**Visit to the state technical education board: Wi-Fi human detection robot car**

The board buys for its polytechnics by open tender. It needs a small robot car for lessons in electronics and control. A student drives it from a phone over Wi-Fi. It sounds an alarm when it finds a moving person or metal on the floor.

About 200 a year, called off in lots of 20 to 50. The lowest compliant bid wins, so this is a cheap product.

What they need:
- Students must be able to see every circuit and follow every wire.
- Ready to run, it fits a storage tray 300 x 300 mm and 120 mm deep, and weighs no more than 1 kg.
- At least 0.5 m/s straight ahead on a hard, level floor.
- It turns round within a marked lane 400 mm wide.
- It crosses floor strips 5 mm high, and survives being driven into walls.
- Standing still, it notices a person moving 5 m ahead. It also finds a 25 mm steel coin lying under its nose.
- Control from 10 m away in the same room.
- On-board supply of 8 V nominal, to match their bench supplies. 0.7 hours of mixed driving per charge, ready again after 20 hours in an unattended store.
- Charging from 230 V sockets that take the flat two-pin plug to EN 50075. Everything at mains voltage within students' reach must be double insulated.
- One hand switch stops everything.
- Dry rooms, up to 40 °C.
- Our contact card travels with each car and fits the 100 x 60 mm pockets of their equipment register.

On our side: a small workshop with wood, sheet and metal cutting, printers and an electronics bench. Moulders, turners, platers, board makers and component dealers are all in the city.

**Design reasoning**

**What the lane and the floor strips ask of the wheels**

The 400 mm lane settles the steering. With a 150 mm wheelbase and 30 degrees of lock, a steered car's rear axle runs on a radius of 150 / tan 30° = 260 mm. A U-turn then takes over 520 mm before the car's own width is added. So nothing steers: the two sides run against each other and the car spins on the spot. Its outermost tyre corners sweep a circle of about 330 mm.

Two driven wheels and a castor would save two motors. But a 20 mm castor ball meets a 5 mm strip at half its radius, and needs a push of 1.7 times its load to climb. A 66 mm wheel needs 0.6 times. I drive all four wheels.

**Torque for a spin and for a strip**

I take the car at 0.8 kg, so each wheel carries about 2 N. In a spin the tyres scrub sideways. With friction of 0.65, each wheel needs 0.65 x 2 N x 150/230 x 33 mm, or about 0.028 N m. A short wheelbase and a wide track keep this low, hence 150 by 230 mm.

A front axle climbing a 5 mm strip needs 3.9 N x 17.5 mm = 0.07 N m from its two motors together.

The common plastic gearmotor with a size 130 motor suits both cases. Its gears give 47.6:1. Behind the driver the motor gives 2.4 mN m at stall, so the wheel gets 2.4 x 47.6 x 0.73 = 0.083 N m. Free speed is about 210 rpm, or 0.73 m/s on a 33 mm radius.

Lots of 20 to 50 cars cannot pay for moulds, so gearmotors and wheels are catalogue units. The wheel pushes on to the 5.4 x 3.7 mm double-flat shaft: the flats drive it and a 2.2 x 8 mm screw keeps it on.

**One board that carries everything**

Students must see the circuits, so there is no cover. A single deck of MDF, 250 x 200 x 4 mm, carries the units in the open. Steel sheet would put metal beside the metal sensor. MDF is cheap, takes hot glue well and is routed without tooling.

Each gearmotor sits in a pocket 1 mm deep with 0.1 mm of play on each side, which sets its place and its toe. Glue holds it. The motors point toward the middle. Pointing outward, they would reach 128 mm from the centre, past the deck's ends and alongside the nose sensors. The tyres run 2 mm clear of the deck's edges.

**Finding a coin without dragging on the floor**

The coil wants to be close to the floor, and the strips want it high. I set its face at 8 mm, which leaves 3 mm over a 5 mm strip. Mounted straight on its circuit board under the deck, the coil would sit 28 mm up, too far for a coin. A printed PETG former, 31.4 mm tall below the board, brings it down. The motors' steel cans stay more than 50 mm away.

The sensor board stands 6 mm proud of the deck and 2.5 mm ahead of the person sensor's dome, so it meets a wall first. A 58 x 36 mm patch of glue and one small pad hold it.

The person sensor is a bought passive infrared module, stood on edge at the nose. It reacts to changes in heat across its view, so the car should stand still while it looks.

**Eight volts that can charge alone overnight**

Lithium cells would be lighter, but they need cell protection and closer charge control in an unattended store. Two sealed lead-acid blocks of 4 V, 1 Ah give 8 V, weigh 210 g and accept a simple float charge. Stacked, they take 34 x 62 mm of deck, half of what they would need side by side. The stack's top is 96 mm above the floor.

A 10 g bump puts 21 N on the stack, 24.6 mm above the deck. On the 25 x 54 mm glue bed that gives 21 x 24.6 / 5,625 mm³ = 0.09 MPa at the edge.

The charger limits the current to 0.08 A and lets it fall to nothing at 9.2 V. The slide switch on the battery either runs the car or connects the charger. Off therefore cuts motors and logic together.

The mains side is a bought adapter for 12 V AC, double-insulated, with its cord and lead moulded in. A bare transformer would leave two thin primary leads and their taped splices open on the floor, with only tape to hold the cord. The adapter's lead ends in a barrel plug with its own socket on the charger board. With two plugs alike, a swap would feed 12 V AC into the charger's output with nobody near. The barrel plug also fits equipment that wants DC, so the adapter is ordered with its lead marked 12 V AC.

**Separate boards for separate lessons**

Controller, motor driver, Wi-Fi carrier, buzzer, metal sensor and charger each have their own board, so a lesson can take them one at a time. Pads of hot glue 2.2 mm thick under the five boards glued on top leave room for clipped leads.

The charger board lies square to the deck and clears the rear right tyre by 5.5 mm. Turned by 23 degrees, one corner would reach 3.8 mm past the tyre's inner face, into the hollow wheel. Laid loose on feet, the board would slide in a 10 g bump. With its parts it weighs about 25 g, so the bump puts 2.5 N on its four pads, or 2.5 / 134 mm² = 0.02 MPa. A hand that pulls the adapter's plug with 20 N asks more, 0.15 MPa.

One bridge of the driver feeds both motors of a side. That is 0.35 A in a spin and 0.85 A at stall, from a bridge rated at 1 A. A resettable fuse guards each side, and a 3.15 A fuse guards the battery.

**Wires to follow by colour**

Coloured wires run loose over the deck, most of them to 2.54 mm headers, and glue keeps most plugs on. Motor wires pass round the rear edge and the metal sensor's wires round the nose. The mains adapter stays on the floor, and its plug is pulled out by hand before a run.

**Building and mending**

1. Solder and test the boards. Fit the former and coil to the sensor board.
2. With the deck's underside open, glue in the gearmotors and the sensor board.
3. Glue down the upper boards, the infrared module and the battery, then the fuse and switch.
4. Plug in the wires and glue the plugs.
5. Push on and screw the wheels, and add the card.

A failed unit is cut free of its glue. A wheel comes off with one screw.

**Check against the brief**

- **Lots of 20 to 50:** met; no piece needs its own mould.
- **Visible circuits:** missed in part. The motor wires can be followed to their ends, and the metal sensor studied, only by turning the car over, and small parts under the glued boards stay hidden, the charger's regulator and resistors among them. Those parts must move to the boards' upper faces, which may take larger boards; whether turning the car over will do for the rest is a question to the buyer before we bid. The adapter's transformer stays in its case, as double insulation asks.
- **Tray:** met, at about 270 x 256 x 100 mm with wires.
- **Mass:** met by estimate, 0.8 kg; the set with its adapter is 1.2 kg.
- **0.5 m/s:** met by calculation, about 0.7 m/s straight ahead.
- **400 mm lane:** met by geometry, about 330 mm; drift during the spin is to be tested.
- **5 mm strips:** clearance met, at 8 mm on the level and 6.4 mm when the rear wheels stand on a strip and the nose dips. Torque is enough on paper (0.17 against 0.07 N m); grip is to be tested.
- **Wall bumps:** to be tested, above all the sensor board's glue. Stopping from 0.73 m/s at the 10 g used above takes 2.7 mm of give, which the stiff nose may not have, so the real load on the glue must be worked out first. In reverse the motor wires, 12 mm past the deck's rear edge, meet the wall first; a notch in the deck must take them in.
- **Person at 5 m, coin, alarm, Wi-Fi at 10 m:** to be tested. 
- **8 V:** met.
- **0.7 hours:** to be tested. At 0.8 A the blocks give about 0.6 Ah, or 0.75 hours; constant spinning shortens that.
- **20-hour recharge:** to be tested; 0.6 Ah / 0.08 A is 7.5 hours, but the current falls as the battery fills, so it takes longer.
- **Mains plug:** met, provided the adapter is ordered with a plug to EN 50075.
- **Double insulation:** met, provided the adapter is ordered double-insulated; its case, cord and plug hold everything that is at mains voltage.
- **Hand switch:** met for the car. The charger stays live until its mains plug is pulled.
- **40 °C:** to be tested. Minutes of spinning may open a motor fuse even in a cooler room, as a spin's 0.35 A is all that it holds on a warm board; it resets once the car has stopped and cooled. A fuse that holds more, yet trips below the 0.85 A of a stall, must be chosen before release.
- **Card:** met, 90 x 52 mm.
- **Cost:** not costed.

One other weak spot stays open: no plug on the pin headers is keyed, and the infrared module's and the controller's 5 V plug are not glued either. Turned round, these two swap 5 V and ground. Both need glue, and every plug a mark for its right way round. The model does not yet have the changes called for above: its boards still keep their small parts underneath, and its motor fuses, plugs and rear edge are unchanged.

design.py (build123d, millimetres) builds the pieces and their assembly, and ends with product, the parts list, where each made piece names the folder of its shop programs. Its other words: bodies: what moves as one, the first standing still; joins: how the copies of a body hold; joints: a tree, each at 0 in the pose drawn; after: joints that move first; holds_by: the pair that keeps a setting, or hand, or load; loose: taken away before the rest moves; stops: copies that meet at the end of a range; couples: gears, screws, belts and cables; rolls: how it runs on the floor; cables: drawn only; order: each copy with the way it comes from, and how far; show: about six seconds of the product at work; along: threaded on before the wire is fixed; yearly: how many are made in a year; spec: the ratings, loads, sizes and flows of such a product; drives: what moves each axis. Part 1 of 2:

FILE: design.py
"""Wi-Fi human detection robot car: an open MDF deck on four geared wheels, with a PIR sensor and a metal sensor, on charge.

The origin lies on the floor under the middle of the deck; +x is forward, +y the robot's left.
"""
import math

from build123d import *


# Chassis
DECK_L, DECK_W, DECK_T = 250, 200, 4
WHEELBASE, TRACK = 150, 230
SEAT_L, SEAT_DEPTH, SEAT_CORNER, SEAT_GAP, SEAT_CHAMFER = 50, 1, 4, 0.1, 0.4  # a pocket under the deck places and aligns each gearmotor
CARD_L, CARD_W, CARD_T = 90, 52, 0.4
CARD_AT, CARD_TURN = (71.5, -67.5), -3
DRAFT, FINE_DRAFT = 1, 0.6

# Tyre; z is the axle, 0 the middle of the tread
TYRE_R, TYRE_W, TYRE_WALL = 33, 26, 1.8
TREAD_DEPTH, TREAD_PITCHES = 1, 24
CROWN_ARC, SIDEWALL_R = 35, 27
CHEVRON_L, CHEVRON_SKEW, CHEVRON_FROM, CHEVRON_TO = 5.6, 2.6, 1, 6
SHOULDER_L, SHOULDER_FROM, SHOULDER_R, BLOCK_END = 5.8, 7.4, 4.5, (29.4, 12.3)
BEAD_GRIP, BEAD_W = 0.8, 1.2

# Hub; +z is the outer face
LIP_R, LIP_Z, RIM_R, RIM_HALF, RIM_WALL = 25.2, 11, 24.2, 12.6, 1.2
LIP_STEP_R, LIP_STEP = 23, 0.6
SPOKES, SPOKE_ROOT_W, SPOKE_TIP_W, SPOKE_BACK = 5, 9.5, 7, 5.5
WINDOW_IN_R, WINDOW_OUT_R, WINDOW_CORNER = 12, 21.3, 1.5
HUB_WALL, CUP_R, CUP_FLOOR = 1.5, 9, 4
DIMPLE_D, DIMPLE_AT, DIMPLE_DEPTH = 1.8, 14.5, 0.5
BOSS_D, BOSS_END, BOSS_CORE_D = 8.6, -17, 5.4
HUB_PRESS, LEAD_IN = 0.03, 0.4  # a push fit of 30 to 60 N: the flats drive the wheel and a screw keeps it on
HUB_SCREW_D, HUB_SCREW_L, HUB_SCREW_CLEAR = 2.2, 8, 2.5

# Gearbox; its origin is the middle of the output shaft, z runs along that shaft and the motor lies toward -x
BOX_H, BOX_W, BOX_WALL, BOX_CORNER = 22.4, 19, 1.4, 5
NOSE_X, MOTOR_X, CRADLE_X, CRADLE_W = 11.2, -25.8, -36.8, 17.4
TAB_L, TAB_W, TAB_T, TAB_HOLE = 5, 5, 2.5, 2.8
MOUNT_AT, MOUNT_D, MOUNT_BOSS_D, RELIEF_AT, RELIEF_D = (-20.2, 8.6), 3, 5.4, (-23.7, 9), 1.4
SCREW_AT, SCREW_D, SCREW_L, SCREW_SEAT = (-22.6, 5.2), 2, 14, 7.7
SCREW_CLEAR, SCREW_RECESS, SCREW_BOSS_D = 2.2, 4, 4
PEG_AT, PEG_D, PEG_L, PEG_PLAY, PEG_CORNER, ROOM_CORNER = (8.2, 8.2), 1.5, 2, 0.15, 5.6, 0.7
LUG_X, LUG_L, LUG_W, LUG_H, LUG_HOOK = -29.5, 4, 4.6, 1.5, 0.6
VENT_X, VENT_L, VENT_W = -28.2, 1.4, 4
JOURNAL_BOSS_D, PIN_BOSS_D = 7.5, 4.2
STRAP_T, STRAP_W, STRAP_BACK_W, STRAP_BEND, STRAP_END_X = 0.8, 9, 14, 1, -26.5
STRAP_PULL = 0.2  # the legs are stretched by this on to the hooks, and draw the motor into its cradle
RUN_PLAY, GEAR_PLAY, END_PLAY, CAN_PLAY, LATCH_PLAY, MOUTH = 0.1, 0.06, 0.05, 0.05, 0.3, 0.3

# Gear train: 9:27 through 90 degrees, then 10:36, 18:28 and 12:34; (teeth, profile shift, from z, to z)
MODULE, PRESSURE_ANGLE, BACKLASH, ADDENDUM, DEDENDUM = 0.5, 20, 0.1, 0.9, 1.35
WHEEL_TEETH, WHEEL_ADDENDUM = 20, 1.1  # gears with more teeth have long ones: the spur stages keep a contact ratio over 1.15 with all play taken up
PINION = (9, 0.4, 0, 4.5)
CROWN_TEETH, CROWN_IN_R, CROWN_OUT_R, CROWN_BACK, CROWN_ROOT = 27, 6.6, 7.5, -4.4, -3.1
CROWN_PINION = (10, 0.35, CROWN_ROOT, 3.2)
IDLER_WHEEL, IDLER_PINION = (36, -0.35, -1.4, 0.8), (18, 0, 0.8, 5.1)
LAY_WHEEL, LAY_PINION = (28, 0, 3.3, 4.85), (12, 0.3, 4.85, 7.3)
OUTPUT_WHEEL = (34, -0.3, 5.25, 7.3)
PIN_X = -MODULE * (IDLER_WHEEL[0] + CROWN_PINION[0]) / 2
PIN_D, PIN_L, PIN_Z, PIN_PLAY = 2, 17, -8.1, 0.05  # the pin is tight in the base and slips into the cover
PINION_BORE, KNURL_ROOT, KNURL_CREST, KNURL_RIBS = 1.96, 1.9, 2.06, 12  # the straight knurl on the motor's spindle
SHAFT_D, SHAFT_AF, SHAFT_L, FLAT_L, SHAFT_CORE_D = 5.4, 3.7, 37, 8.4, 1.7  # the double-flat shaft of TT gearmotors
JOURNAL_D = 5.6  # at the gear; the shaft is drafted from there to both ends

# Can motor, size 130; its shaft points along +z from the front face
CAN_D, CAN_AF, CAN_L, CAN_WALL, CAP_L, CAP_WALL = 20, 15, 20, 0.5, 5, 1
FRONT_BOSS_D, FRONT_BOSS_L, REAR_BOSS_D, REAR_BOSS_L = 6, 1.6, 10, 2
SPINDLE_D, SPINDLE_OUT, SPINDLE_PLAY = 2, 9.5, 0.05
ARMATURE_D, ARMATURE_Z, ARMATURE_L, COMMUTATOR_D, AIR_GAP = 13, -14, 10, 4, 0.4
TAG_X, TAG_Z, TAG_W, TAG_T = 7, -22.5, 2.4, 0.3

AXLE_Z = TYRE_R
DECK_Z = AXLE_Z + BOX_H / 2 - SEAT_DEPTH
DECK_TOP = DECK_Z + DECK_T
WHEEL_OUT = BOX_W / 2 + 1 - BOSS_END
SHAFT_END = SHAFT_L / 2 - WHEEL_OUT
SEAT_W, SEATS_APART = BOX_W + 2 * SEAT_GAP, (WHEELBASE + 2 * CRADLE_X + SEAT_L, TRACK - 2 * WHEEL_OUT)

# Boards: size, and where the middle lies on the deck; parts are placed from that middle
PCB_T, PITCH, SPARE_HOLE = 1.6, 2.54, 0.9
PAD_D, PAD_T = 8, 2.2  # the hot glue under each board leaves room for the clipped leads
CONTROLLER, CONTROLLER_AT = (60, 79), (57, 0)
ROW_WAYS, REAR_ROW, FRONT_ROW, POWER_HEADER = 14, (-11.5, 4), (25, 2), (-14.5, -28)
CONTROLLER_SPARES = [*[(x, 26 - k * PITCH) for x in (-26, -26 + PITCH) for k in range(12)], *[(14.5, 3 - k * PITCH) for k in range(6)], (-21, -33), (6.5, -33), (25, -33)]
RESET_AT, RESET_D, RESET_H, RESET_PLATE, RESET_KNOB = (12, -19), 6.2, 3.2, 0.3, (3.5, 1.5)
CONTROLLER_PADS = [(-22, -24), (-22, 33), (17, -32), (5, 34), (-20, 8), (17, -4)]
DRIVER, DRIVER_AT = (39, 36), (-86.5, 2)
DRIVER_HOLE, DRIVER_HOLES_APART = 3, (34, 31)
TERMINAL_AT, TERMINAL_PITCH, TERMINAL_MOUTH, TERMINAL_Z = (-12.5, 1), 3.5, 3.2, 3
DRIVER_HEADER = (15, 1)
DRIVER_PADS = [(-5, -16.5), (-6.5, 13.5), (12, 14)]
CARRIER, CARRIER_AT = (32, 22), (-37, 42)
CARRIER_HEADER, CARRIER_SOCKET = (-13.5, -2), (11.5, -1)
CARRIER_SPARES = [(-7.5, 3), *[(-1, 5 - k * PITCH) for k in range(3)]]
CARRIER_PADS = [(-2, -9), (-9.5, 7)]
SOUNDER, SOUNDER_AT = (36, 27), (-21.3, -57.5)
SOUNDER_HOLE, SOUNDER_HOLES = 2.5, [(-14, 10), (14, -10)]
SOUNDER_SPARES = [(-8.6, -11), (-8.6 + PITCH, -11)]
BUZZER_AT, SOUNDER_HEADER = (-8.5, 0), (14, 1)
SOUNDER_PADS = [(-3, 8), (3, -8.5)]
SENSOR, SENSOR_AT = (66, 60), (98, -10)  # all but its front edge is under the deck
COIL_AT, COIL_D, COIL_BORE, COIL_H, COIL_CORNER, COIL_Z = (4, -6), 40, 34, 11, 0.6, 8  # the coil's face is COIL_Z above the floor
FORMER_WALL, FORMER_RIM, FORMER_PLAY, FORMER_PEG = 1.6, 3, 0.3, (2, 1.4)
COIL_WIRES, SENSOR_WIRES, WIRE_PITCH, SENSOR_PADS = (-15, 12), (19, 17.5), 3.6, [(8, 20)]
SENSOR_BED, SENSOR_BED_AT = (58, 36), (-3, -11)  # a bump of the board on a wall at full speed shears this glue with 0.85 MPa
CHARGER, CHARGER_AT = (62, 71), (-90.5, -61)
JOINT_D, JOINT_H = 1.8, 1.1
CHARGER_PADS = [(-12, -24), (-20, 18), (22, 24), (25.5, -9)]  # they keep the regulator and the resistors off the deck
CHARGER_AXIALS = {"D1": (-4, -12, 0), "D2": (11.5, -12.5, 180), "D3": (24.5, -19.5, 90), "D4": (19.5, -30.5, 0),
                  "D5": (0, 2, 270), "D6": (0, 18, 270), "R1": (-10, 14, 0)}
CHARGER_LAMP, CHARGER_IN, CHARGER_OUT = (-17, 28), (-CHARGER[0] / 2, -8), (6, -3.5)
CHARGER_SPARES = [*[(x + k * PITCH, y) for x, y in ((-14, 20), (-24, 13), (-24, 2.5), (-11.5, 8), (23.5, 4), (15, -2.5), (-24, -19)) for k in range(2)],
                  (-21.5, 22.5), (14, 20.5), (22.5, 13.5), (24, -2.5), (-14.5, -18.5), (-20.5, -27.5), (-13, -30), (-8, -30),
                  *[(x, y) for x in (7, 16) for y in (-18.5, -23.5)]]

# Connectors, all at 2.54 mm
POST, POST_L, STRIP_H, PLUG_H, WIRE_POCKET = 0.64, 6, 2.5, 14, 1.8
SOCKET_H, CONTACT = 8.5, POST - 0.04  # the contacts' springs grip the posts
LOCK_BASE, LOCK_WALL_H, LOCK_PLUG = (5.1, 5.8, 3.2), 9, (5.6, 4.6, 10.5)

# Barrel plug and socket for the adapter's 12 V AC; no other plug of the robot fits them
BARREL_D, BARREL_BORE, BARREL_L, BARREL_PLAY = 5.5, 2.1, 9.5, 0.1
BARREL_SOCKET, BARREL_Z, BARREL_GRIP = (14.4, 9, 11), 6.5, (10, 25)

# Bought units
BUZZER_D, BUZZER_H, SEAL_T = 12, 9.5, 0.1
ESP, ESP_T, ESP_ROWS_IN = (24.8, 14.3), 1, 3
PIR, PIR_T, PIR_X, PIR_HOLES_APART = (32, 24), 1.2, 114, 28
LENS_D, LENS_BASE, LENS_WALL = 23, 3, 0.6
PIR_CAPS, PIR_CAP_D, PIR_CAP_L = [(14, 9.5), (13.5, -8), (-13.5, -8), (-9, 9.5)], 4, 8
TRIMMERS, TRIMMER_W, TRIMMER_H, TRIMMER_Y = (5.5, -2.5), 6.4, 3, 8.5
JUMPER_AT, PIR_HEADER_Y = (-14.3, 9), -8
BLOCK_W, BLOCK_L, BLOCK_H, BLOCK_CHAMFER, LID_L = 34, 62, 24, 4.5, 8
BATTERY_AT, NOTCH_W, NOTCH_L, NOTCH_H, TAB_SHEET = (-3, -3.5), 5.5, 3.5, 2.5, 0.4
BATTERY_BED, BATTERY_BED_T = (25, 54), 0.6  # glue under the whole face; a bump of 10 g pulls on its edge with 0.1 MPa
SWITCH, SWITCH_AT, KNOB, KNOB_H, THROW, SWITCH_PIN_L = (11.6, 4.4, 5), (5, 83), 3, 4.5, 4, 3.5
FUSE, FUSE_AT, FUSE_LEAD_L = (8.5, 4, 8), (7.5, 60), 2.5  # half buried in glue
ADAPTER, ADAPTER_AT, ADAPTER_TURN = (56, 80, 46), (-190, 45), -10
ADAPTER_CORNER, ADAPTER_EXIT_Z = 4, 6
MAINS_PLUG_AT, MAINS_PLUG_TURN, MAINS_PLUG_H = (196, 211), 52, 13.7
WIRE_D, LEAD_D, CORD_D = 1.4, 3.4, 4.4
UNPLUG, RUN = 12, 300

BOARD_Z = DECK_TOP + PAD_T
FORMER_H = DECK_Z - PAD_T - PCB_T - COIL_Z
FORMER_PEGS = [(0, way * (COIL_D - FORMER_RIM) / 2) for way in (-1, 1)]
BATTERY_FACE = BATTERY_AT[1] - BLOCK_L / 2
LOW = (Align.CENTER, Align.CENTER, Align.MIN)
HIGH = (Align.CENTER, Align.CENTER, Align.MAX)


def lean(height, angle=DRAFT):
    return height * math.tan(math.radians(angle))


def polar(r, angle):
    return (r * math.cos(angle), r * math.sin(angle))


def both_sides(at):
    return [(at[0], at[1]), (at[0], -at[1])]


# ---------------------------------------------------------------- deck

def make_deck():
    with BuildPart() as deck:
        with BuildSketch():
            Rectangle(DECK_L, DECK_W)
        extrude(amount=DECK_T)
        # each gearmotor's cradle butts against the inner end of its pocket
        with BuildSketch():
            with GridLocations(*SEATS_APART, 2, 2):
                RectangleRounded(SEAT_L, SEAT_W, SEAT_CORNER)
        extrude(amount=SEAT_DEPTH, mode=Mode.SUBTRACT)
        chamfer([edge for mouth in deck.faces().sort_by(Axis.Z)[0].inner_wires() for edge in mouth.edges()], SEAT_CHAMFER)
    return deck.part


def make_card():
    with BuildPart() as card:
        with BuildSketch():
            Rectangle(CARD_L, CARD_W)
        extrude(amount=CARD_T)
    return card.part


# ---------------------------------------------------------------- wheel

def double_flat(d, across):
    """The section of the output shaft's ends, and of a can motor."""
    with BuildSketch() as section:
        Circle(d / 2)
        Rectangle(d + 1, across, mode=Mode.INTERSECT)
    return section.sketch


def make_tyre():
    """Hollow; the crown is part of a ball round the wheel's middle."""
    base, bead, side = TYRE_R - TREAD_DEPTH, RIM_R - BEAD_GRIP, TYRE_W / 2
    heel, toe = LIP_R + 0.1, LIP_Z - BEAD_W
    with BuildPart() as band:
        with BuildSketch(Plane.XZ):
            with BuildLine():
                top = CenterArc((0, 0), TYRE_R, -CROWN_ARC / 2, CROWN_ARC)
                bottom = CenterArc((0, 0), base - 1, -CROWN_ARC / 2, CROWN_ARC)
                for way, end in ((-1, 0), (1, 1)):
                    edge = RadiusArc(top @ end, (BLOCK_END[0], way * BLOCK_END[1]), -way * SHOULDER_R)
                    Polyline(edge @ 1, (BLOCK_END[0] - 1, way * (BLOCK_END[1] - 1)), bottom @ end)
            make_face()
        revolve(axis=Axis.Z)
    # one pitch of the tread: two slanted blocks in the middle, and one on each shoulder
    with BuildPart() as blocks:
        with BuildSketch(Plane.YZ.offset(heel)):
            long, short = (CHEVRON_L + CHEVRON_SKEW) / 2, (CHEVRON_L - CHEVRON_SKEW) / 2
            Polygon((-long, CHEVRON_FROM), (short, CHEVRON_FROM), (long, CHEVRON_TO), (-short, CHEVRON_TO), align=None)
            mirror(about=Plane.XZ)
        extrude(amount=TYRE_R - heel + 1, dir=(1, 0, 0))
        with BuildSketch(Plane.YZ.rotated((0, 0, 180 / TREAD_PITCHES)).offset(heel)):
            with Locations(*both_sides((0, (SHOULDER_FROM + side) / 2))):
                Rectangle(SHOULDER_L, side - SHOULDER_FROM)
        extrude(amount=TYRE_R - heel + 1)
        add(band.part.rotate(Axis.Z, 180), mode=Mode.INTERSECT)
    with BuildPart() as tyre:
        with BuildSketch(Plane.XZ):
            with BuildLine():
                outer = CenterArc((0, 0), base, -CROWN_ARC / 2, CROWN_ARC)
                inner = CenterArc((0, 0), base - TYRE_WALL, -CROWN_ARC / 2 - 2, CROWN_ARC + 4)
                for way, end in ((-1, 0), (1, 1)):
                    wall = RadiusArc(outer @ end, (SIDEWALL_R, way * side), -way * SHOULDER_R)
                    Polyline(wall @ 1, (heel, way * RIM_HALF), (heel, way * LIP_Z), (bead, way * LIP_Z), (bead, way * toe), inner @ end)
            make_face()
        revolve(axis=Axis.Z)
        with PolarLocations(0, TREAD_PITCHES):
            add(blocks.part)
    return tyre.part


def make_hub():
    """The tyre's beads sit between two lips."""
    bore_end = RIM_R - RIM_WALL
    cup_back = CUP_FLOOR - HUB_WALL
    with BuildPart() as hub:
        # rim, spoke disc, centre cup and boss
        with BuildSketch(Plane.XZ):
            Polygon((bore_end, -RIM_HALF), (LIP_R - LEAD_IN, -RIM_HALF), (LIP_R, LEAD_IN - RIM_HALF), (LIP_R, -LIP_Z), (RIM_R, -LIP_Z), (RIM_R, LIP_Z), (LIP_R, LIP_Z),
                    (LIP_R - lean(RIM_HALF - LIP_Z), RIM_HALF - LEAD_IN), (LIP_R - LEAD_IN, RIM_HALF), (LIP_STEP_R, RIM_HALF), (LIP_STEP_R - LIP_STEP, RIM_HALF - LIP_STEP), (WINDOW_OUT_R + LIP_STEP, RIM_HALF - LIP_STEP),
                    (WINDOW_OUT_R + LIP_STEP / 2, LIP_Z), (CUP_R, LIP_Z), (CUP_R - lean(LIP_Z - CUP_FLOOR), CUP_FLOOR), (BOSS_CORE_D / 2, CUP_FLOOR),
                    (BOSS_CORE_D / 2 - lean(CUP_FLOOR - SHAFT_END), SHAFT_END + HUB_WALL), (0, SHAFT_END + HUB_WALL), (0, BOSS_END), (BOSS_D / 2, BOSS_END),
                    (BOSS_D / 2 + lean(cup_back - BOSS_END, FINE_DRAFT), cup_back), (CUP_R + HUB_WALL - lean(SPOKE_BACK - cup_back), cup_back), (CUP_R + HUB_WALL, SPOKE_BACK),
                    (bore_end - lean(SPOKE_BACK + RIM_HALF, FINE_DRAFT), SPOKE_BACK), align=None)
        revolve(axis=Axis.Z)
        # windows between the spokes
        with BuildSketch(Plane.XY.offset(LIP_Z)) as windows:
            Circle(WINDOW_OUT_R)
            Circle(WINDOW_IN_R, mode=Mode.SUBTRACT)
            with PolarLocations(0, SPOKES, 90):
                Polygon((CUP_R, -SPOKE_ROOT_W / 2), (RIM_R, -SPOKE_TIP_W / 2), (RIM_R, SPOKE_TIP_W / 2), (CUP_R, SPOKE_ROOT_W / 2), align=None, mode=Mode.SUBTRACT)
            fillet(windows.vertices(), WINDOW_CORNER)
        extrude(amount=SPOKE_BACK - LIP_Z, taper=DRAFT, mode=Mode.SUBTRACT)
        # each spoke is a channel, open to the inside
        with BuildSketch(Plane.XY.offset(SPOKE_BACK)):
            with PolarLocations(0, SPOKES, 90):
                near, far = SPOKE_ROOT_W / 2 - HUB_WALL, SPOKE_TIP_W / 2 - HUB_WALL
                Polygon((WINDOW_IN_R - 1, -near), (WINDOW_OUT_R + 0.5, -far), (WINDOW_OUT_R + 0.5, far), (WINDOW_IN_R - 1, near), align=None)
        extrude(amount=LIP_Z - HUB_WALL - SPOKE_BACK, taper=DRAFT, mode=Mode.SUBTRACT)
        with Locations((0, 0, LIP_Z)), PolarLocations(DIMPLE_AT, SPOKES, 90):
            Cylinder(DIMPLE_D / 2, DIMPLE_DEPTH, align=HIGH, mode=Mode.SUBTRACT)
        # seat for the 5.4 x 3.7 double-flat shaft
        mouth = 2 * lean(SHAFT_END - BOSS_END, FINE_DRAFT) - HUB_PRESS
        extrude(Plane.XY.offset(BOSS_END) * double_flat(SHAFT_D + mouth, SHAFT_AF + mouth), SHAFT_END - BOSS_END, taper=FINE_DRAFT, mode=Mode.SUBTRACT)
        chamfer(hub.faces().sort_by(Axis.Z)[0].inner_wires()[0].edges(), LEAD_IN)
        Hole(HUB_SCREW_CLEAR / 2)
    return hub.part


# ---------------------------------------------------------------- gearbox

def involute(angle):
    return math.tan(angle) - angle


def half_tooth(teeth, shift, r):
    """The angle from the middle of an involute tooth to its flank, at radius r."""
    pressure = math.radians(PRESSURE_ANGLE)
    base = MODULE * teeth / 2 * math.cos(pressure)
    return (math.pi / 2 + 2 * shift * math.tan(pressure) - BACKLASH / MODULE / 2) / teeth + involute(pressure) - involute(math.acos(min(base / r, 1)))


def toothed(gear, turn=0):
    """The outline of a spur gear, lying at its lower face; a tooth points along +x, or turn pitches further."""
    teeth, shift, low, _ = gear
    pitch_r, step = MODULE * teeth / 2, 2 * math.pi / teeth
    root, tip = pitch_r - MODULE * (DEDENDUM - shift), pitch_r + MODULE * ((WHEEL_ADDENDUM if teeth > WHEEL_TEETH else ADDENDUM) + shift)
    foot = max(root, pitch_r * math.cos(math.radians(PRESSURE_ANGLE)))
    edges = []
    for k in range(teeth):
        point = lambda r, side, on=0: polar(r, (k + on + turn) * step + side * half_tooth(teeth, shift, r))
        for side in (-1, 1):
            edges.append(Edge.make_three_point_arc(point(foot, side), point((foot + tip) / 2, side), point(tip, side)))
            if foot > root:
                edges.append(Edge.make_line(point(root, side), point(foot, side)))
        edges += [Edge.make_line(point(tip, -1), point(tip, 1)), Edge.make_line(point(root, 1), point(root, -1, 1))]
    return Plane.XY.offset(low) * Face(Wire(edges))


def cut_teeth(gear, turn=0):
    extrude(toothed(gear, turn), gear[3] - gear[2], dir=(0, 0, 1))


def lead_in(d, at, way=1):
    """Chamfers the mouth of a bore that runs from at, up or down."""
    with Locations(at):
        Cone(d / 2 + MOUTH, d / 2, MOUTH, rotation=(90 - 90 * way, 0, 0), align=LOW, mode=Mode.SUBTRACT)


def make_pinion():
    """Pressed on until it is flush with the spindle's end."""
    with BuildPart() as pinion:
        cut_teeth(PINION, -PINION[0] / 4)
        Hole(PINION_BORE / 2)
        lead_in(PINION_BORE, (0, 0, PINION[2]))
    return pinion.part


def crown_tooth(r):
    """The section of a crown tooth at radius r: the rack that rolls on the pinion there."""
    teeth, shift = PINION[:2]
    rolling = r * teeth / CROWN_TEETH
    slope = math.tan(math.acos(MODULE * teeth / 2 * math.cos(math.radians(PRESSURE_ANGLE)) / rolling))
    half = math.pi * r / CROWN_TEETH - rolling * half_tooth(teeth, shift, rolling) - BACKLASH / 2
    tip = -MODULE * (teeth / 2 + shift - ADDENDUM)
    low, high = (half - (z + rolling) * slope for z in (CROWN_ROOT, tip))
    with BuildSketch(Plane.YZ.offset(r)) as section:
        Polygon((-low, CROWN_ROOT), (low, CROWN_ROOT), (high, tip), (-high, tip), align=None)
    return section.sketch


def make_crown_gear():
    with BuildPart() as tooth:
        loft([crown_tooth(CROWN_IN_R), crown_tooth(CROWN_OUT_R - 0.1)], ruled=True)
    with BuildPart() as gear:
        with Locations((0, 0, CROWN_BACK)):
            Cylinder(CROWN_OUT_R, CROWN_ROOT - CROWN_BACK, align=LOW)
        with PolarLocations(0, CROWN_TEETH):
            add(tooth.part)
        cut_teeth(CROWN_PINION, 0.5)
        Hole((PIN_D + GEAR_PLAY) / 2)
        lead_in(PIN_D + GEAR_PLAY, (0, 0, CROWN_BACK))
    return gear.part


def make_idler_gear():
    """Turns freely on the output shaft, whose draft its bore follows."""
    with BuildPart() as gear:
        cut_teeth(IDLER_WHEEL)
        cut_teeth(IDLER_PINION)
        low, high = IDLER_WHEEL[2], IDLER_PINION[3]
        with Locations((0, 0, low)):
            Cone((shaft_d(low) + RUN_PLAY) / 2, (shaft_d(high) + RUN_PLAY) / 2, high - low, align=LOW, mode=Mode.SUBTRACT)
        lead_in(shaft_d(high) + RUN_PLAY, (0, 0, high), -1)
    return gear.part


def make_lay_gear():
    """Turns on the steel pin, above the crown gear."""
    with BuildPart() as gear:
        cut_teeth(LAY_WHEEL, 0.5)
        cut_teeth(LAY_PINION, 0.5)
        Hole((PIN_D + GEAR_PLAY) / 2)
        lead_in(PIN_D + GEAR_PLAY, (0, 0, LAY_WHEEL[2]))
    return gear.part


def shaft_d(z):
    return JOURNAL_D - 2 * lean(max(z - OUTPUT_WHEEL[3], OUTPUT_WHEEL[2] - z), FINE_DRAFT)


def make_output_shaft():
    end, core = SHAFT_L / 2, SHAFT_CORE_D / 2
    with BuildPart() as shaft:
        with BuildSketch(Plane.XZ):
            outside = [(shaft_d(z) / 2, z) for z in (-end, *OUTPUT_WHEEL[2:], end)]
            Polygon((core, -end), *outside, (core, end), (core - lean(end, FINE_DRAFT), 0), align=None)
        revolve(axis=Axis.Z)
        # two flats on each end
        with BuildSketch(Plane.YZ):
            root = SHAFT_AF / 2 + lean(FLAT_L, FINE_DRAFT)
            Polygon((root, end - FLAT_L), (SHAFT_D, end - FLAT_L), (SHAFT_D, end), (SHAFT_AF / 2, end), align=None)
            mirror(about=Plane.XZ)
            mirror(about=Plane.YZ)
        extrude(amount=SHAFT_D, both=True, mode=Mode.SUBTRACT)
        ends = shaft.faces().sort_by(Axis.Z)
        chamfer(ends[0].outer_wire().edges() + ends[-1].outer_wire().edges(), LEAD_IN * 0.75)
        with BuildSketch(Plane.XY.offset(OUTPUT_WHEEL[2])):
            add(toothed(OUTPUT_WHEEL))
            Circle(SHAFT_CORE_D, mode=Mode.SUBTRACT)
        extrude(amount=OUTPUT_WHEEL[3] - OUTPUT_WHEEL[2])
    return shaft.part


def shell_envelope():
    """The outline of a gearbox half; the joint face is z = 0."""
    with BuildPart() as envelope:
        with BuildSketch() as outline:
            Polygon((CRADLE_X, -BOX_H / 2), (NOSE_X, -BOX_H / 2), (NOSE_X, BOX_H / 2), (CRADLE_X, BOX_H / 2), align=None)
            fillet(outline.vertices().group_by(Axis.X)[-1], BOX_CORNER)
        extrude(amount=BOX_W / 2)
    return envelope.part


def gear_room():
    half, back, nose = BOX_H / 2 - BOX_WALL, MOTOR_X + BOX_WALL, NOSE_X - BOX_WALL
    neck, web = SCREW_AT[1] - SCREW_BOSS_D / 2, MOUNT_AT[0] + MOUNT_BOSS_D / 2
    side = [(nose, half - PEG_CORNER), (nose - PEG_CORNER, half), (web, half), (web, MOUNT_AT[1] - MOUNT_D / 2), (SCREW_AT[0] + SCREW_CLEAR / 2, neck), (back, neck)]
    with BuildPart() as room:
        with BuildSketch():
            Polygon(*side, *[(x, -y) for x, y in side[::-1]], align=None)
        extrude(amount=BOX_W / 2 - BOX_WALL, taper=DRAFT)
        fillet([edge for edge in room.edges() if edge.bounding_box().size.Z > 1], ROOM_CORNER)
        # the floor rises between the screw heads
        with BuildSketch(Plane.XZ):
            step, floor = SCREW_AT[0] + SCREW_RECESS / 2, SCREW_SEAT - 1
            Polygon((MOTOR_X, floor), (step, floor), (step + BOX_W / 2 - floor, BOX_W / 2), (MOTOR_X, BOX_W / 2), align=None)
        extrude(amount=BOX_H, both=True, mode=Mode.SUBTRACT)
    return room.part


def motor_room():
    """The cradle for the can, and the notch for its front boss."""
    with BuildPart() as room:
        extrude(Plane.YZ.offset(CRADLE_X) * double_flat(CAN_D + CAN_PLAY, CAN_AF + CAN_PLAY), MOTOR_X - CRADLE_X + 1)
        with BuildSketch(Plane.XZ):
            Polygon((CRADLE_X, 0), (MOTOR_X + lean(CAN_AF / 2), 0), (MOTOR_X - lean(CAN_AF / 2), CAN_AF), (CRADLE_X, CAN_AF), align=None)
        extrude(amount=CAN_D, both=True, mode=Mode.INTERSECT)
        with BuildSketch(Plane.YZ.offset(MOTOR_X - 1)):
            Circle((FRONT_BOSS_D + CAN_PLAY) / 2)
        extrude(amount=BOX_WALL + 2)
    return room.part


def cored(places, d):
    """Drafted holes through a gearbox half, d across at the joint face."""
    with Locations(*places):
        Cone(d / 2, d / 2 + lean(BOX_W / 2, FINE_DRAFT), BOX_W / 2, align=LOW, mode=Mode.SUBTRACT)


def shell_half():
    """What base and cover have in common."""
    with BuildPart() as cradle:
        extrude(Plane.YZ.offset(CRADLE_X) * double_flat(BOX_H + 0.1, CRADLE_W), MOTOR_X - CRADLE_X + 1)
        add(shell_envelope(), mode=Mode.INTERSECT)
    with BuildPart() as shell:
        add(shell_envelope())
        # behind the gear case only the cradle is left
        with BuildSketch(Plane.XZ):
            Polygon((CRADLE_X, 0), (MOTOR_X, 0), (MOTOR_X + lean(BOX_W), BOX_W), (CRADLE_X, BOX_W), align=None)
        extrude(amount=BOX_H, both=True, mode=Mode.SUBTRACT)
        add(cradle.part)
        add(gear_room(), mode=Mode.SUBTRACT)
        add(motor_room(), mode=Mode.SUBTRACT)
        # nose tab
        with BuildSketch():
            with Locations((NOSE_X + TAB_L / 2 - 0.5, 0)):
                RectangleRounded(TAB_L + 1, TAB_W, 0.5)
        extrude(amount=TAB_T / 2)
        # the slot just in front of the hook, and the ramped lug that hooks over the strap
        with Locations((VENT_X, 0, CAN_AF / 2)):
            Box(VENT_L, VENT_W, BOX_W, align=LOW, mode=Mode.SUBTRACT)
        with BuildSketch(Plane.XZ):
            foot, throat, top = (CRADLE_W / 2 + z for z in (0, STRAP_T + END_PLAY, LUG_H))
            Polygon((LUG_X - LUG_L, foot), (LUG_X, foot), (LUG_X, throat), (LUG_X + LUG_HOOK, throat), (LUG_X + LUG_HOOK, top), (LUG_X - LUG_L / 3, top), align=None)
        extrude(amount=LUG_W / 2, both=True)
        with Locations((NOSE_X + TAB_L / 2, 0)):
            Hole(TAB_HOLE / 2)
        cored(both_sides(MOUNT_AT), MOUNT_D)
        cored(both_sides(RELIEF_AT), RELIEF_D)
    return shell.part


def bearing_boss(x, d, end):
    """A drafted boss from the shell's floor down to z = end, where it is d across."""
    height = BOX_W / 2 - BOX_WALL - end
    with Locations((x, 0, end)):
        Cone(d / 2, d / 2 + lean(height, FINE_DRAFT), height, align=LOW)


def make_gearbox_base():
    with BuildPart() as base:
        add(shell_half())
        bearing_boss(0, JOURNAL_BOSS_D, END_PLAY - IDLER_WHEEL[2])
        bearing_boss(PIN_X, PIN_BOSS_D, END_PLAY - CROWN_BACK)
        Cone((shaft_d(0) + RUN_PLAY) / 2, (shaft_d(-BOX_W / 2) + RUN_PLAY) / 2, BOX_W / 2, align=LOW, mode=Mode.SUBTRACT)
        with Locations((PIN_X, 0)):
            Cylinder(PIN_D / 2, -PIN_Z, align=LOW, mode=Mode.SUBTRACT)
        lead_in(PIN_D, (PIN_X, 0, END_PLAY - CROWN_BACK))
        lead_in(shaft_d(IDLER_WHEEL[2]) + RUN_PLAY, (0, 0, END_PLAY - IDLER_WHEEL[2]))
        cored(both_sides(SCREW_AT), SCREW_D)
        with Locations(*both_sides(PEG_AT)):
            Cylinder(PEG_D / 2, PEG_L, align=HIGH)
        chamfer(base.edges().group_by(Axis.Z)[0], LEAD_IN * 0.75)
    return base.part


def make_gearbox_cover():
    with BuildPart() as cover:
        add(shell_half())
        bearing_boss(0, JOURNAL_BOSS_D, OUTPUT_WHEEL[3] + END_PLAY)
        bearing_boss(PIN_X, PIN_BOSS_D, LAY_PINION[3] + END_PLAY)
        Hole((JOURNAL_D + RUN_PLAY) / 2)
        with Locations((PIN_X, 0)):
            Cylinder((PIN_D + PIN_PLAY) / 2, PIN_Z + PIN_L + 2 * END_PLAY, align=LOW, mode=Mode.SUBTRACT)
        cored(both_sides(SCREW_AT), SCREW_CLEAR)
        with Locations(*[(x, y, SCREW_SEAT) for x, y in both_sides(SCREW_AT)]):
            Cylinder(SCREW_RECESS / 2, BOX_W / 2 - SCREW_SEAT, align=LOW, mode=Mode.SUBTRACT)
        with Locations(*both_sides(PEG_AT)):
            Cylinder((PEG_D + PEG_PLAY) / 2, PEG_L + 0.5, align=LOW, mode=Mode.SUBTRACT)
        for d, at in ((JOURNAL_D + RUN_PLAY, (0, 0, OUTPUT_WHEEL[3] + END_PLAY)), (PIN_D + PIN_PLAY, (PIN_X, 0, LAY_PINION[3] + END_PLAY)),
                      *[(PEG_D + PEG_PLAY, at) for at in both_sides(PEG_AT)]):
            lead_in(d, at)
    return cover.part


STRAP_BACK_X = MOTOR_X - CAN_L - CAP_L
STRAP_EYE_L, STRAP_EYE_W = LUG_L + LUG_HOOK + LATCH_PLAY, LUG_W + 2 * LATCH_PLAY
STRAP_EYE_X = LUG_X - STRAP_PULL - STRAP_EYE_L / 2
STRAP_HOLE = REAR_BOSS_D + 0.4


def make_motor_strap():
    with BuildPart() as strap:
        with BuildSketch(Plane.XZ) as side:
            for grow, mode in ((STRAP_T, Mode.ADD), (0, Mode.SUBTRACT)):
                with Locations((STRAP_BACK_X - grow, 0)):
                    RectangleRounded(BOX_H * 2, CRADLE_W + 2 * grow, STRAP_BEND + grow, align=(Align.MIN, Align.CENTER), mode=mode)
            with Locations((STRAP_END_X, 0)):
                Rectangle(BOX_H * 2, BOX_W * 2, align=(Align.MIN, Align.CENTER), mode=Mode.SUBTRACT)
        extrude(amount=STRAP_W / 2, both=True)
        with BuildSketch(Plane.YZ.offset(STRAP_BACK_X)):
            Circle(STRAP_BACK_W / 2)
        extrude(amount=-STRAP_T)
        with BuildSketch(Plane.YZ.offset(STRAP_BACK_X)):
            Circle(STRAP_HOLE / 2)
        extrude(amount=-STRAP_T, mode=Mode.SUBTRACT)
        with Locations((STRAP_EYE_X, 0)):
            Box(STRAP_EYE_L, STRAP_EYE_W, BOX_W * 2, mode=Mode.SUBTRACT)
    return strap.part


def make_gear_pin():
    with BuildPart() as pin:
        Cylinder(PIN_D / 2, PIN_L, align=LOW)
        chamfer(pin.edges().filter_by(GeomType.CIRCLE), 0.2)
    return pin.part


def tapping_screw(d, length):
    head_r, head_h = 0.95 * d, 0.83 * d
    with BuildPart() as screw:
        with BuildSketch(Plane.XZ):
            Polygon((0, -length), (0.1 * d, -length), (d / 2, 0.8 * d - length), (d / 2, 0), (head_r, 0), (head_r, 0.48 * d), (0.65 * d, head_h), (0, head_h), align=None)
        revolve(axis=Axis.Z)
        with Locations((0, 0, head_h / 2)), PolarLocations(0, 2, angular_range=180):
            Box(head_r, 0.45, head_h, align=LOW, mode=Mode.SUBTRACT)
    return screw.part


def make_shell_screw():
    return tapping_screw(SCREW_D, SCREW_L)


def make_wheel_screw():
    return tapping_screw(HUB_SCREW_D, HUB_SCREW_L)


# ---------------------------------------------------------------- can motor

def make_motor_can():
    with BuildPart() as can:
        extrude(double_flat(CAN_D, CAN_AF), -CAN_L)
        fillet(can.faces().sort_by(Axis.Z)[-1].edges(), CAN_WALL)
        extrude(Plane.XY.offset(-CAN_WALL) * double_flat(CAN_D - 2 * CAN_WALL, CAN_AF - 2 * CAN_WALL), -CAN_L, mode=Mode.SUBTRACT)
        # the two magnets
        with BuildSketch(Plane.XY.offset(ARMATURE_Z - 1)):
            add(double_flat(CAN_D - 2 * CAN_WALL, CAN_AF - 4))
            Circle(ARMATURE_D / 2 + AIR_GAP, mode=Mode.SUBTRACT)
        extrude(amount=ARMATURE_L + 2)
        Cylinder(FRONT_BOSS_D / 2, FRONT_BOSS_L, align=LOW)
        Hole((SPINDLE_D + SPINDLE_PLAY) / 2)
    return can.part


def make_motor_brush():
    """Solder tag and brush leaf in one; its origin is on the motor's axis."""
    with BuildPart() as brush:
        with BuildSketch(Plane.XZ.offset(CAN_AF / 2)):
            SlotCenterPoint(((COMMUTATOR_D / 2 + TAG_X) / 2, 0), (TAG_X, 0), TAG_W)
            with Locations((TAG_X, 0)):
                Circle(0.5, mode=Mode.SUBTRACT)
        extrude(amount=TAG_T)
        with Locations((COMMUTATOR_D / 2, -CAN_AF / 2, 0)):
            Box(TAG_T, CAN_AF / 2 + 1, TAG_W / 2, align=(Align.MIN, Align.MIN, Align.CENTER))
    return brush.part


BRUSHES = [Location((0, 0, TAG_Z), (0, turn, 0)) for turn in (0, 180)]


def make_motor_end_cap():
    with BuildPart() as cap:
        extrude(Plane.XY.offset(-CAN_L) * double_flat(CAN_D, CAN_AF), -CAP_L)
        fillet(cap.faces().sort_by(Axis.Z)[0].edges(), CAP_WALL)
        extrude(Plane.XY.offset(-CAN_L) * double_flat(CAN_D - 2 * CAP_WALL, CAN_AF - 2 * CAP_WALL), CAP_WALL - CAP_L, mode=Mode.SUBTRACT)
        with Locations((0, 0, -CAN_L - CAP_L)):
            Cylinder(REAR_BOSS_D / 2, REAR_BOSS_L, align=HIGH)
        Hole((SPINDLE_D + SPINDLE_PLAY) / 2)
        with Locations(*BRUSHES):
            add(make_motor_brush(), mode=Mode.SUBTRACT)
    return cap.part


def make_motor_rotor():
    tail = -CAN_L - CAP_L - REAR_BOSS_L
    with BuildPart() as rotor:
        with Locations((0, 0, tail)):
            Cylinder(SPINDLE_D / 2, SPINDLE_OUT - PINION[3] - tail, align=LOW)
        with BuildSketch(Plane.XY.offset(SPINDLE_OUT)):
            Polygon(*[polar((KNURL_ROOT if k % 2 else KNURL_CREST) / 2, k * math.pi / KNURL_RIBS) for k in range(2 * KNURL_RIBS)], align=None)
        extrude(amount=-PINION[3])
        # commutator and thrust collar
        with Locations((0, 0, CAP_WALL + END_PLAY - CAN_L - CAP_L)):
            Cylinder(COMMUTATOR_D / 2, CAN_L + CAP_L - CAP_WALL - CAN_WALL - 2 * END_PLAY, align=LOW)
        # three poles with their coils
        with BuildSketch(Plane.XY.offset(ARMATURE_Z)):
            Circle(ARMATURE_D / 2)
            with PolarLocations(ARMATURE_D / 2, 3, 60):
                Rectangle(ARMATURE_D / 2, 1.6, mode=Mode.SUBTRACT)
        extrude(amount=ARMATURE_L)
        with BuildSketch(Plane.XY.offset(ARMATURE_Z - 2)):
            with PolarLocations(ARMATURE_D / 4, 3):
                RectangleRounded(3.4, 4.6, 1)
        extrude(amount=ARMATURE_L + 4)
    return rotor.part


# ---------------------------------------------------------------- circuit boards

def bare_board(size, spares=(), holes=(), hole_d=0):
    with BuildPart() as board:
        with BuildSketch():
            Rectangle(*size)
            for places, d in ((spares, SPARE_HOLE), (holes, hole_d)):
                if places:
                    with Locations(*places):
                        Circle(d / 2, mode=Mode.SUBTRACT)
        extrude(amount=PCB_T)
    return board.part


DRIVER_HOLES = [(i * DRIVER_HOLES_APART[0] / 2, j * DRIVER_HOLES_APART[1] / 2) for i in (-1, 1) for j in (-1, 1)]
SENSOR_HOLE, SENSOR_HOLES = FORMER_PEG[0] + FORMER_PLAY, [(COIL_AT[0] + x, COIL_AT[1] + y) for x, y in FORMER_PEGS]


def make_controller_board():
    return bare_board(CONTROLLER, CONTROLLER_SPARES)


def make_driver_board():
    return bare_board(DRIVER, (), DRIVER_HOLES, DRIVER_HOLE)


def make_wifi_carrier():
    return bare_board(CARRIER, CARRIER_SPARES)


def make_buzzer_board():
    return bare_board(SOUNDER, SOUNDER_SPARES, SOUNDER_HOLES, SOUNDER_HOLE)


def make_metal_sensor_board():
    return bare_board(SENSOR, (), SENSOR_HOLES, SENSOR_HOLE)


def make_rectifier_board():
    return bare_board(CHARGER, CHARGER_SPARES)


def make_reset_button():
    with BuildPart() as button:
        Cylinder(RESET_D / 2, RESET_H, align=LOW)
        Cylinder(RESET_KNOB[0] / 2, RESET_H + RESET_KNOB[1], align=LOW)
        fillet(button.edges().sort_by(Axis.Z)[-1], 0.3)
    return button.part


def make_reset_button_plate():
    with BuildPart() as plate:
        Cylinder(RESET_D / 2, RESET_PLATE, align=LOW)
        Hole(RESET_KNOB[0] / 2 + 0.1)
    return plate.part


# ---------------------------------------------------------------- connectors

def pin_header(ways):
    """A strip of 0.64 mm square posts along y."""
    with BuildPart() as header:
        Box(STRIP_H, ways * PITCH, STRIP_H, align=LOW)
        with GridLocations(0, PITCH, 1, ways):
            Box(POST, POST, STRIP_H + POST_L, align=LOW)
    return header.part


def jumper_plug(ways):
    """A crimp housing for the posts; its origin is the foot of the header that it sits on."""
    with BuildPart() as plug:
        with Locations((0, 0, STRIP_H)):
            Box(STRIP_H, ways * PITCH - 0.04, PLUG_H, align=LOW)
        with GridLocations(0, PITCH, 1, ways):
            Box(CONTACT, CONTACT, STRIP_H + POST_L + 0.5, align=LOW, mode=Mode.SUBTRACT)
            with Locations((0, 0, STRIP_H + PLUG_H)):
                Box(WIRE_POCKET, WIRE_POCKET, PLUG_H - POST_L + 0.5, align=HIGH, mode=Mode.SUBTRACT)
            with Locations((STRIP_H / 2, 0, STRIP_H + PLUG_H / 2)):
                Box(1, 1.4, 4, mode=Mode.SUBTRACT)
    return plug.part


def make_header_2():
    return pin_header(2)


def make_header_3():
    return pin_header(3)


def make_header_4():
    return pin_header(4)


def make_header_6():
    return pin_header(6)


def make_header_14():
    return pin_header(ROW_WAYS)


def make_plug_1():
    return jumper_plug(1)


def make_plug_2():
    return jumper_plug(2)


def make_plug_3():
    return jumper_plug(3)


def make_plug_4():
    return jumper_plug(4)


def make_locking_header():
    with BuildPart() as header:
        Box(*LOCK_BASE, align=LOW)
        with Locations((0, -LOCK_BASE[1] / 2, 0)):
            Box(PITCH, (LOCK_BASE[1] - LOCK_PLUG[1]) / 2, LOCK_WALL_H, align=(Align.CENTER, Align.MIN, Align.MIN))
        with GridLocations(PITCH, 0, 2, 1):
            Box(POST, POST, LOCK_BASE[2] + POST_L, align=LOW)
    return header.part


def make_locking_plug():
    with BuildPart() as plug:
        with Locations((0, 0, LOCK_BASE[2])):
            Box(*LOCK_PLUG, align=LOW)
            # the two ribs that key it
            with Locations((0, -LOCK_PLUG[1] / 2)), GridLocations(LOCK_PLUG[0] - 0.8, 0, 2, 1):
                Box(0.8, 1.4, LOCK_WALL_H - 2, align=LOW)
        with GridLocations(PITCH, 0, 2, 1):
            Box(CONTACT, CONTACT, LOCK_BASE[2] + POST_L + 0.5, align=LOW, mode=Mode.SUBTRACT)
            with Locations((0, 0, LOCK_BASE[2] + LOCK_PLUG[2])):
                Box(WIRE_POCKET, 3, LOCK_PLUG[2] - POST_L + 0.5, align=HIGH, mode=Mode.SUBTRACT)
    return plug.part


def make_barrel_socket():
    """Its mouth lies at x = 0 and looks along -x."""
    with BuildPart() as socket:
        Box(*BARREL_SOCKET, align=(Align.MIN, Align.CENTER, Align.MIN))
        with BuildSketch(Plane.YZ):
            with Locations((0, BARREL_Z)):
                Circle((BARREL_D + BARREL_PLAY) / 2)
                Circle((BARREL_BORE - BARREL_PLAY) / 2, mode=Mode.SUBTRACT)
        extrude(amount=BARREL_L + 0.5, mode=Mode.SUBTRACT)
    return socket.part


def make_barrel_plug():
    """Its grip butts against the socket at x = 0, and the lead enters from behind."""
    with BuildPart() as plug:
        with BuildSketch(Plane.YZ):
            Circle(BARREL_D / 2)
            Circle(BARREL_BORE / 2, mode=Mode.SUBTRACT)
        extrude(amount=BARREL_L)
        with BuildSketch(Plane.YZ):
            Circle(BARREL_GRIP[0] / 2)
        extrude(amount=-BARREL_GRIP[1])
        with BuildSketch(Plane.YZ.offset(-BARREL_GRIP[1])):
            Circle(LEAD_D / 2 + 0.1)
        extrude(amount=6, mode=Mode.SUBTRACT)
    return plug.part


def make_wifi_socket():
    with BuildPart() as socket:
        Box(2 * PITCH, 4 * PITCH, SOCKET_H, align=LOW)
        with Locations((0, 0, SOCKET_H)), GridLocations(PITCH, PITCH, 2, 4):
            Box(CONTACT, CONTACT, POST_L + 0.5, align=HIGH, mode=Mode.SUBTRACT)
    return socket.part


# ---------------------------------------------------------------- modules and sensors

def make_wifi_module():
    """ESP-01; its origin is the top of the socket."""
    top = STRIP_H + ESP_T
    with BuildPart() as module:
        Box(2 * PITCH, 4 * PITCH, STRIP_H, align=LOW)
        with Locations((-ESP_ROWS_IN, 0, STRIP_H)):
            Box(*ESP, ESP_T, align=(Align.MIN, Align.CENTER, Align.MIN))
        with Locations((0, 0, top)):
            with GridLocations(PITCH, PITCH, 2, 4):
                Box(POST, POST, top + POST_L, align=HIGH)
                Cone(JOINT_D / 2, POST / 2, JOINT_H, align=LOW)
            with Locations((8.5, 2.5)):
                Box(5, 5, 0.9, align=LOW)
            with Locations((8.5, -4)):
                Box(4, 5, 1.5, align=LOW)
                with GridLocations(0, PITCH / 2, 1, 4):
                    Box(7.5, 0.45, 0.6, align=LOW)
    return module.part


def make_buzzer():
    with BuildPart() as buzzer:
        Cylinder(BUZZER_D / 2, BUZZER_H, align=LOW)
        chamfer(buzzer.edges().sort_by(Axis.Z)[-1], 0.3)
        with Locations((0, 0, BUZZER_H)):
            Hole(1, 2)
    return buzzer.part


def make_buzzer_seal():
    with BuildPart() as seal:
        with BuildSketch():
            Circle(BUZZER_D / 2 - 0.3)
            with Locations(polar(BUZZER_D / 2, math.radians(20))):
                Circle(2.2)
        extrude(amount=SEAL_T)
    return seal.part

def make_search_coil():
    with BuildPart() as coil:
        with BuildSketch(Plane.XZ):
            with Locations(((COIL_D + COIL_BORE) / 4, COIL_H / 2)):
                RectangleRounded((COIL_D - COIL_BORE) / 2, COIL_H, COIL_CORNER)
        revolve(axis=Axis.Z)
    return coil.part


def make_coil_former():
    """It hangs from the sensor board by its rim and two pegs; the coil is slid up its spigot as far as the cone."""
    spigot, rim = (COIL_BORE - FORMER_PLAY) / 2, COIL_D / 2
    bore, cone = spigot - FORMER_WALL, COIL_H - FORMER_PLAY / 2 - COIL_CORNER * (2 - math.sqrt(2))
    with BuildPart() as former:
        with BuildSketch(Plane.XZ):
            Polygon((bore, 0), (spigot - LEAD_IN, 0), (spigot, LEAD_IN), (spigot, cone), (rim, cone + rim - spigot), (rim, FORMER_H), (rim - FORMER_RIM, FORMER_H),
                    (rim - FORMER_RIM, cone + rim - spigot), (bore, cone + FORMER_RIM - FORMER_WALL), align=None)
        revolve(axis=Axis.Z)
        with Locations(*[(x, y, FORMER_H) for x, y in FORMER_PEGS]):
            Cylinder(FORMER_PEG[0] / 2, FORMER_PEG[1], align=LOW)
        chamfer(former.edges().group_by(Axis.Z)[-1], MOUTH)
    return former.part


def make_pir_board():
    """HC-SR501; it looks along +z, and +y is up."""
    with BuildPart() as board:
        Box(*PIR, PIR_T, align=HIGH)
        with GridLocations(PIR_HOLES_APART, 0, 2, 1):
            Hole(1)
        Cylinder(4.1, 4.5, align=LOW)  # the pyroelectric detector
        with Locations((0, 0, -PIR_T)):
            Box(10, 4, 1.5, align=HIGH)  # its signal chip
    return board.part


def make_pir_lens():
    with BuildPart() as lens:
        for inset, mode in ((0, Mode.ADD), (LENS_WALL, Mode.SUBTRACT)):
            Box(LENS_D + 0.4 - 2 * inset, LENS_D + 0.4 - 2 * inset, LENS_BASE - inset, align=LOW, mode=mode)
            with BuildSketch(Plane.XZ):
                r = LENS_D / 2 - inset
                with BuildLine():
                    dome = CenterArc((0, LENS_BASE), r, 0, 90)
                    Polyline(dome @ 1, (0, 1), (r, 1), dome @ 0)
                make_face()
            revolve(axis=Axis.Z, mode=mode)
    return lens.part


def make_pir_capacitor():
    with BuildPart() as can:
        Cylinder(PIR_CAP_D / 2, PIR_CAP_L, align=HIGH)
        fillet(can.edges().sort_by(Axis.Z)[0], 0.5)
    return can.part


def make_pir_trimmer():
    with BuildPart() as trimmer:
        Box(TRIMMER_W, TRIMMER_W, TRIMMER_H, align=LOW)
        chamfer(trimmer.edges().filter_by(Axis.Z), 0.6)
    return trimmer.part


def make_pir_trimmer_knob():
    with BuildPart() as knob:
        Cylinder(2.5, 1.4, align=LOW)
        with Locations((0, 0, 0.5)), PolarLocations(0, 2, 30, 180):
            Box(3.6, 0.8, 1, align=LOW, mode=Mode.SUBTRACT)
    return knob.part


def make_pir_header():
    return pin_header(3)


def make_pir_jumper():
    with BuildPart() as jumper:
        Box(STRIP_H, 2 * PITCH, 7.5, align=HIGH)
    return jumper.part


# ---------------------------------------------------------------- supply

def make_battery_block():
    """It lies on a broad face; its lid is the end toward -y, with a terminal above and one below."""
    with BuildPart() as block:
        Box(BLOCK_W, BLOCK_L, BLOCK_H)
        chamfer(block.edges().filter_by(Axis.Y), BLOCK_CHAMFER)
        with BuildSketch(Plane.XZ.offset(BLOCK_L / 2 - LID_L)):
            Rectangle(BLOCK_W + 1, BLOCK_H + 1)
            with BuildSketch(mode=Mode.SUBTRACT) as neck:
                Rectangle(BLOCK_W - 0.8, BLOCK_H - 0.8)
                chamfer(neck.vertices(), BLOCK_CHAMFER - 0.2)
        extrude(amount=0.4, mode=Mode.SUBTRACT)
        with Locations(*[(0, -BLOCK_L / 2, way * BLOCK_H / 2) for way in (-1, 1)]):
            Box(NOTCH_W, 2 * NOTCH_L, 2 * NOTCH_H, mode=Mode.SUBTRACT)
            Box(2 * NOTCH_W, 2 * NOTCH_L, 0.8, mode=Mode.SUBTRACT)
        # the sunk cover over the two vent valves
        with BuildSketch(Plane.XZ.offset(BLOCK_L / 2)):
            with Locations((-BLOCK_W / 4, 0)):
                RectangleRounded(BLOCK_W / 3, BLOCK_H / 2, 1.5)
        extrude(amount=-0.4, mode=Mode.SUBTRACT)
    return block.part


def make_battery_tab():
    with BuildPart() as tab:
        Box(NOTCH_W - 1.5, NOTCH_L + 0.5, TAB_SHEET, align=(Align.CENTER, Align.MAX, Align.MIN))
        fillet(tab.edges().filter_by(Axis.Z).group_by(Axis.Y)[0], 1.5)
    return tab.part


SWITCH_PINS = [k * THROW for k in (-1, 0, 1)]


def make_switch_body():
    with BuildPart() as body:
        Box(*SWITCH, align=LOW)
        with Locations((0, 0, SWITCH[2] - 0.5)):
            Box(KNOB + THROW + 2.4, KNOB + 0.7, 2.1, align=HIGH, mode=Mode.SUBTRACT)
            Box(KNOB + THROW, KNOB + 0.1, 1, align=LOW, mode=Mode.SUBTRACT)
        with Locations(*[(x, 0) for x in SWITCH_PINS]):
            Box(1.2, 0.4, SWITCH_PIN_L, align=HIGH)
    return body.part


def make_switch_knob():
    with BuildPart() as knob:
        with Locations((0, 0, SWITCH[2] - 0.55)):
            Box(KNOB + 2, KNOB + 0.6, 2, align=HIGH)
            Box(KNOB, KNOB, KNOB_H, align=LOW)
            with Locations((0, 0, KNOB_H)), GridLocations(0.8, 0, 3, 1):
                Box(0.3, KNOB, 0.3, align=HIGH, mode=Mode.SUBTRACT)
    return knob.part


def make_fuse():
    with BuildPart() as fuse:
        Box(*FUSE, align=LOW)
        fillet(fuse.edges().filter_by(Axis.Z), 0.8)
        with Locations((0, 0, FUSE[2])), GridLocations(2 * PITCH, 0, 2, 1):
            Cylinder(0.3, FUSE_LEAD_L, align=LOW)
    return fuse.part


def make_adapter():
    """The 12 V lead leaves it toward -y, and the mains cord toward +y."""
    with BuildPart() as case:
        Box(*ADAPTER, align=LOW)
        fillet(case.edges().filter_by(Axis.Z) + case.edges().group_by(Axis.Z)[-1], ADAPTER_CORNER)
        for way, d in ((-1, LEAD_D), (1, CORD_D)):
            with Locations((0, way * ADAPTER[1] / 2, ADAPTER_EXIT_Z)):
                Cylinder(d / 2 + 0.1, 12, rotation=(90, 0, 0), mode=Mode.SUBTRACT)
    return case.part


def make_mains_plug():
    """A flat two-pin plug to EN 50075; the cord enters at the origin."""
    with BuildPart() as plug:
        for x, wide, high in ((0, 8, 8), (12, 35.3, MAINS_PLUG_H)):
            with BuildSketch(Plane.YZ.offset(x)):
                RectangleRounded(wide, high, 3)
        loft()
        extrude(plug.faces().sort_by(Axis.X)[-1], 18)
        with BuildSketch(Plane.YZ.offset(30)):
            with GridLocations(19, 0, 2, 1):
                Circle(2)
        extrude(amount=19)
        with BuildSketch(Plane.YZ):
            Circle(CORD_D / 2 + 0.1)
        extrude(amount=6, mode=Mode.SUBTRACT)
    return plug.part


# ---------------------------------------------------------------- hot glue

def make_glue_pad():
    with BuildPart() as pad:
        Cylinder(PAD_D / 2, PAD_T, align=LOW)
        fillet(pad.edges().filter_by(GeomType.CIRCLE), PAD_T / 3)
    return pad.part


def glue_layer(size, thickness):
    with BuildPart() as glue:
        with BuildSketch():
            RectangleRounded(*size, PAD_D / 2)
        extrude(amount=thickness)
    return glue.part


def make_glue_bed():
    return glue_layer(BATTERY_BED, BATTERY_BED_T)


def make_glue_patch():
    return glue_layer(SENSOR_BED, PAD_T)


def glue_fillet(length, width, height):
    """It lies on z = 0, leans on a part at x = 0 and runs along y."""
    with BuildPart() as glue:
        with BuildSketch():
            Ellipse(width, length / 2)
            Rectangle(width, length, align=(Align.MIN, Align.CENTER), mode=Mode.INTERSECT)
        revolve(axis=Axis.Y, revolution_arc=-90)
        scale(by=(1, 1, height / width))
    return glue.part


def make_glue_seam():
    return glue_fillet(32, 8, 11)


def make_glue_bead():
    return glue_fillet(19, 6.5, 9)


def make_glue_dab():
    return glue_fillet(9, 4.5, 5)


# ---------------------------------------------------------------- places

CORNERS = {"rear right": (-1, -1), "front right": (1, -1), "front left": (1, 1), "rear left": (-1, 1)}
GEARBOXES = [Plane((end * WHEELBASE / 2, side * (TRACK / 2 - WHEEL_OUT), AXLE_Z), x_dir=(end, 0, 0), z_dir=(0, side, 0)).location for end, side in CORNERS.values()]
WHEELS = [box * Pos(0, 0, WHEEL_OUT) for box in GEARBOXES]
TYRE_TURNS = (180, 0, 0, 0)  # the rear right tread points the other way
PINS = [box * Pos(PIN_X, 0, 0) for box in GEARBOXES]
MOTORS = [box * Plane((MOTOR_X, 0, 0), x_dir=(0, 1, 0), z_dir=(1, 0, 0)).location for box in GEARBOXES]

controller, driver, carrier, sounder, charger = (Pos(*at, BOARD_Z) for at in (CONTROLLER_AT, DRIVER_AT, CARRIER_AT, SOUNDER_AT, CHARGER_AT))
sensor = Pos(*SENSOR_AT, DECK_Z - PAD_T) * Rot(180, 0, 0)
coil = sensor * Pos(*COIL_AT, PCB_T + FORMER_H) * Rot(180, 0, 0)
pir = Plane((PIR_X, 0, DECK_TOP + PIR[1] / 2), x_dir=(0, 1, 0), z_dir=(1, 0, 0)).location
blocks = [Pos(*BATTERY_AT, DECK_TOP + BATTERY_BED_T + (k + 0.5) * BLOCK_H) for k in range(2)]
tabs = [block * Rot(0, turn, 0) * Pos(0, NOTCH_L - BLOCK_L / 2, BLOCK_H / 2 - NOTCH_H) for block in blocks for turn in (180, 0)]
switch = Pos(SWITCH_AT[0], BATTERY_FACE - SWITCH[1] / 2, SWITCH_AT[1])
fuse = Pos(FUSE_AT[0], BATTERY_FACE - FUSE[1] / 2, FUSE_AT[1])
adapter = Pos(*ADAPTER_AT) * Rot(0, 0, ADAPTER_TURN)
mains_plug = Pos(*MAINS_PLUG_AT, MAINS_PLUG_H / 2) * Rot(0, 0, MAINS_PLUG_TURN)


def on(board, at):
    return board * Pos(*at, PCB_T)


def ways(header, count, first, taken=1):
    """The place of a plug that takes some ways of a header, counted from its +y end."""
    return header * Pos(0, ((count - taken) / 2 - first) * PITCH)
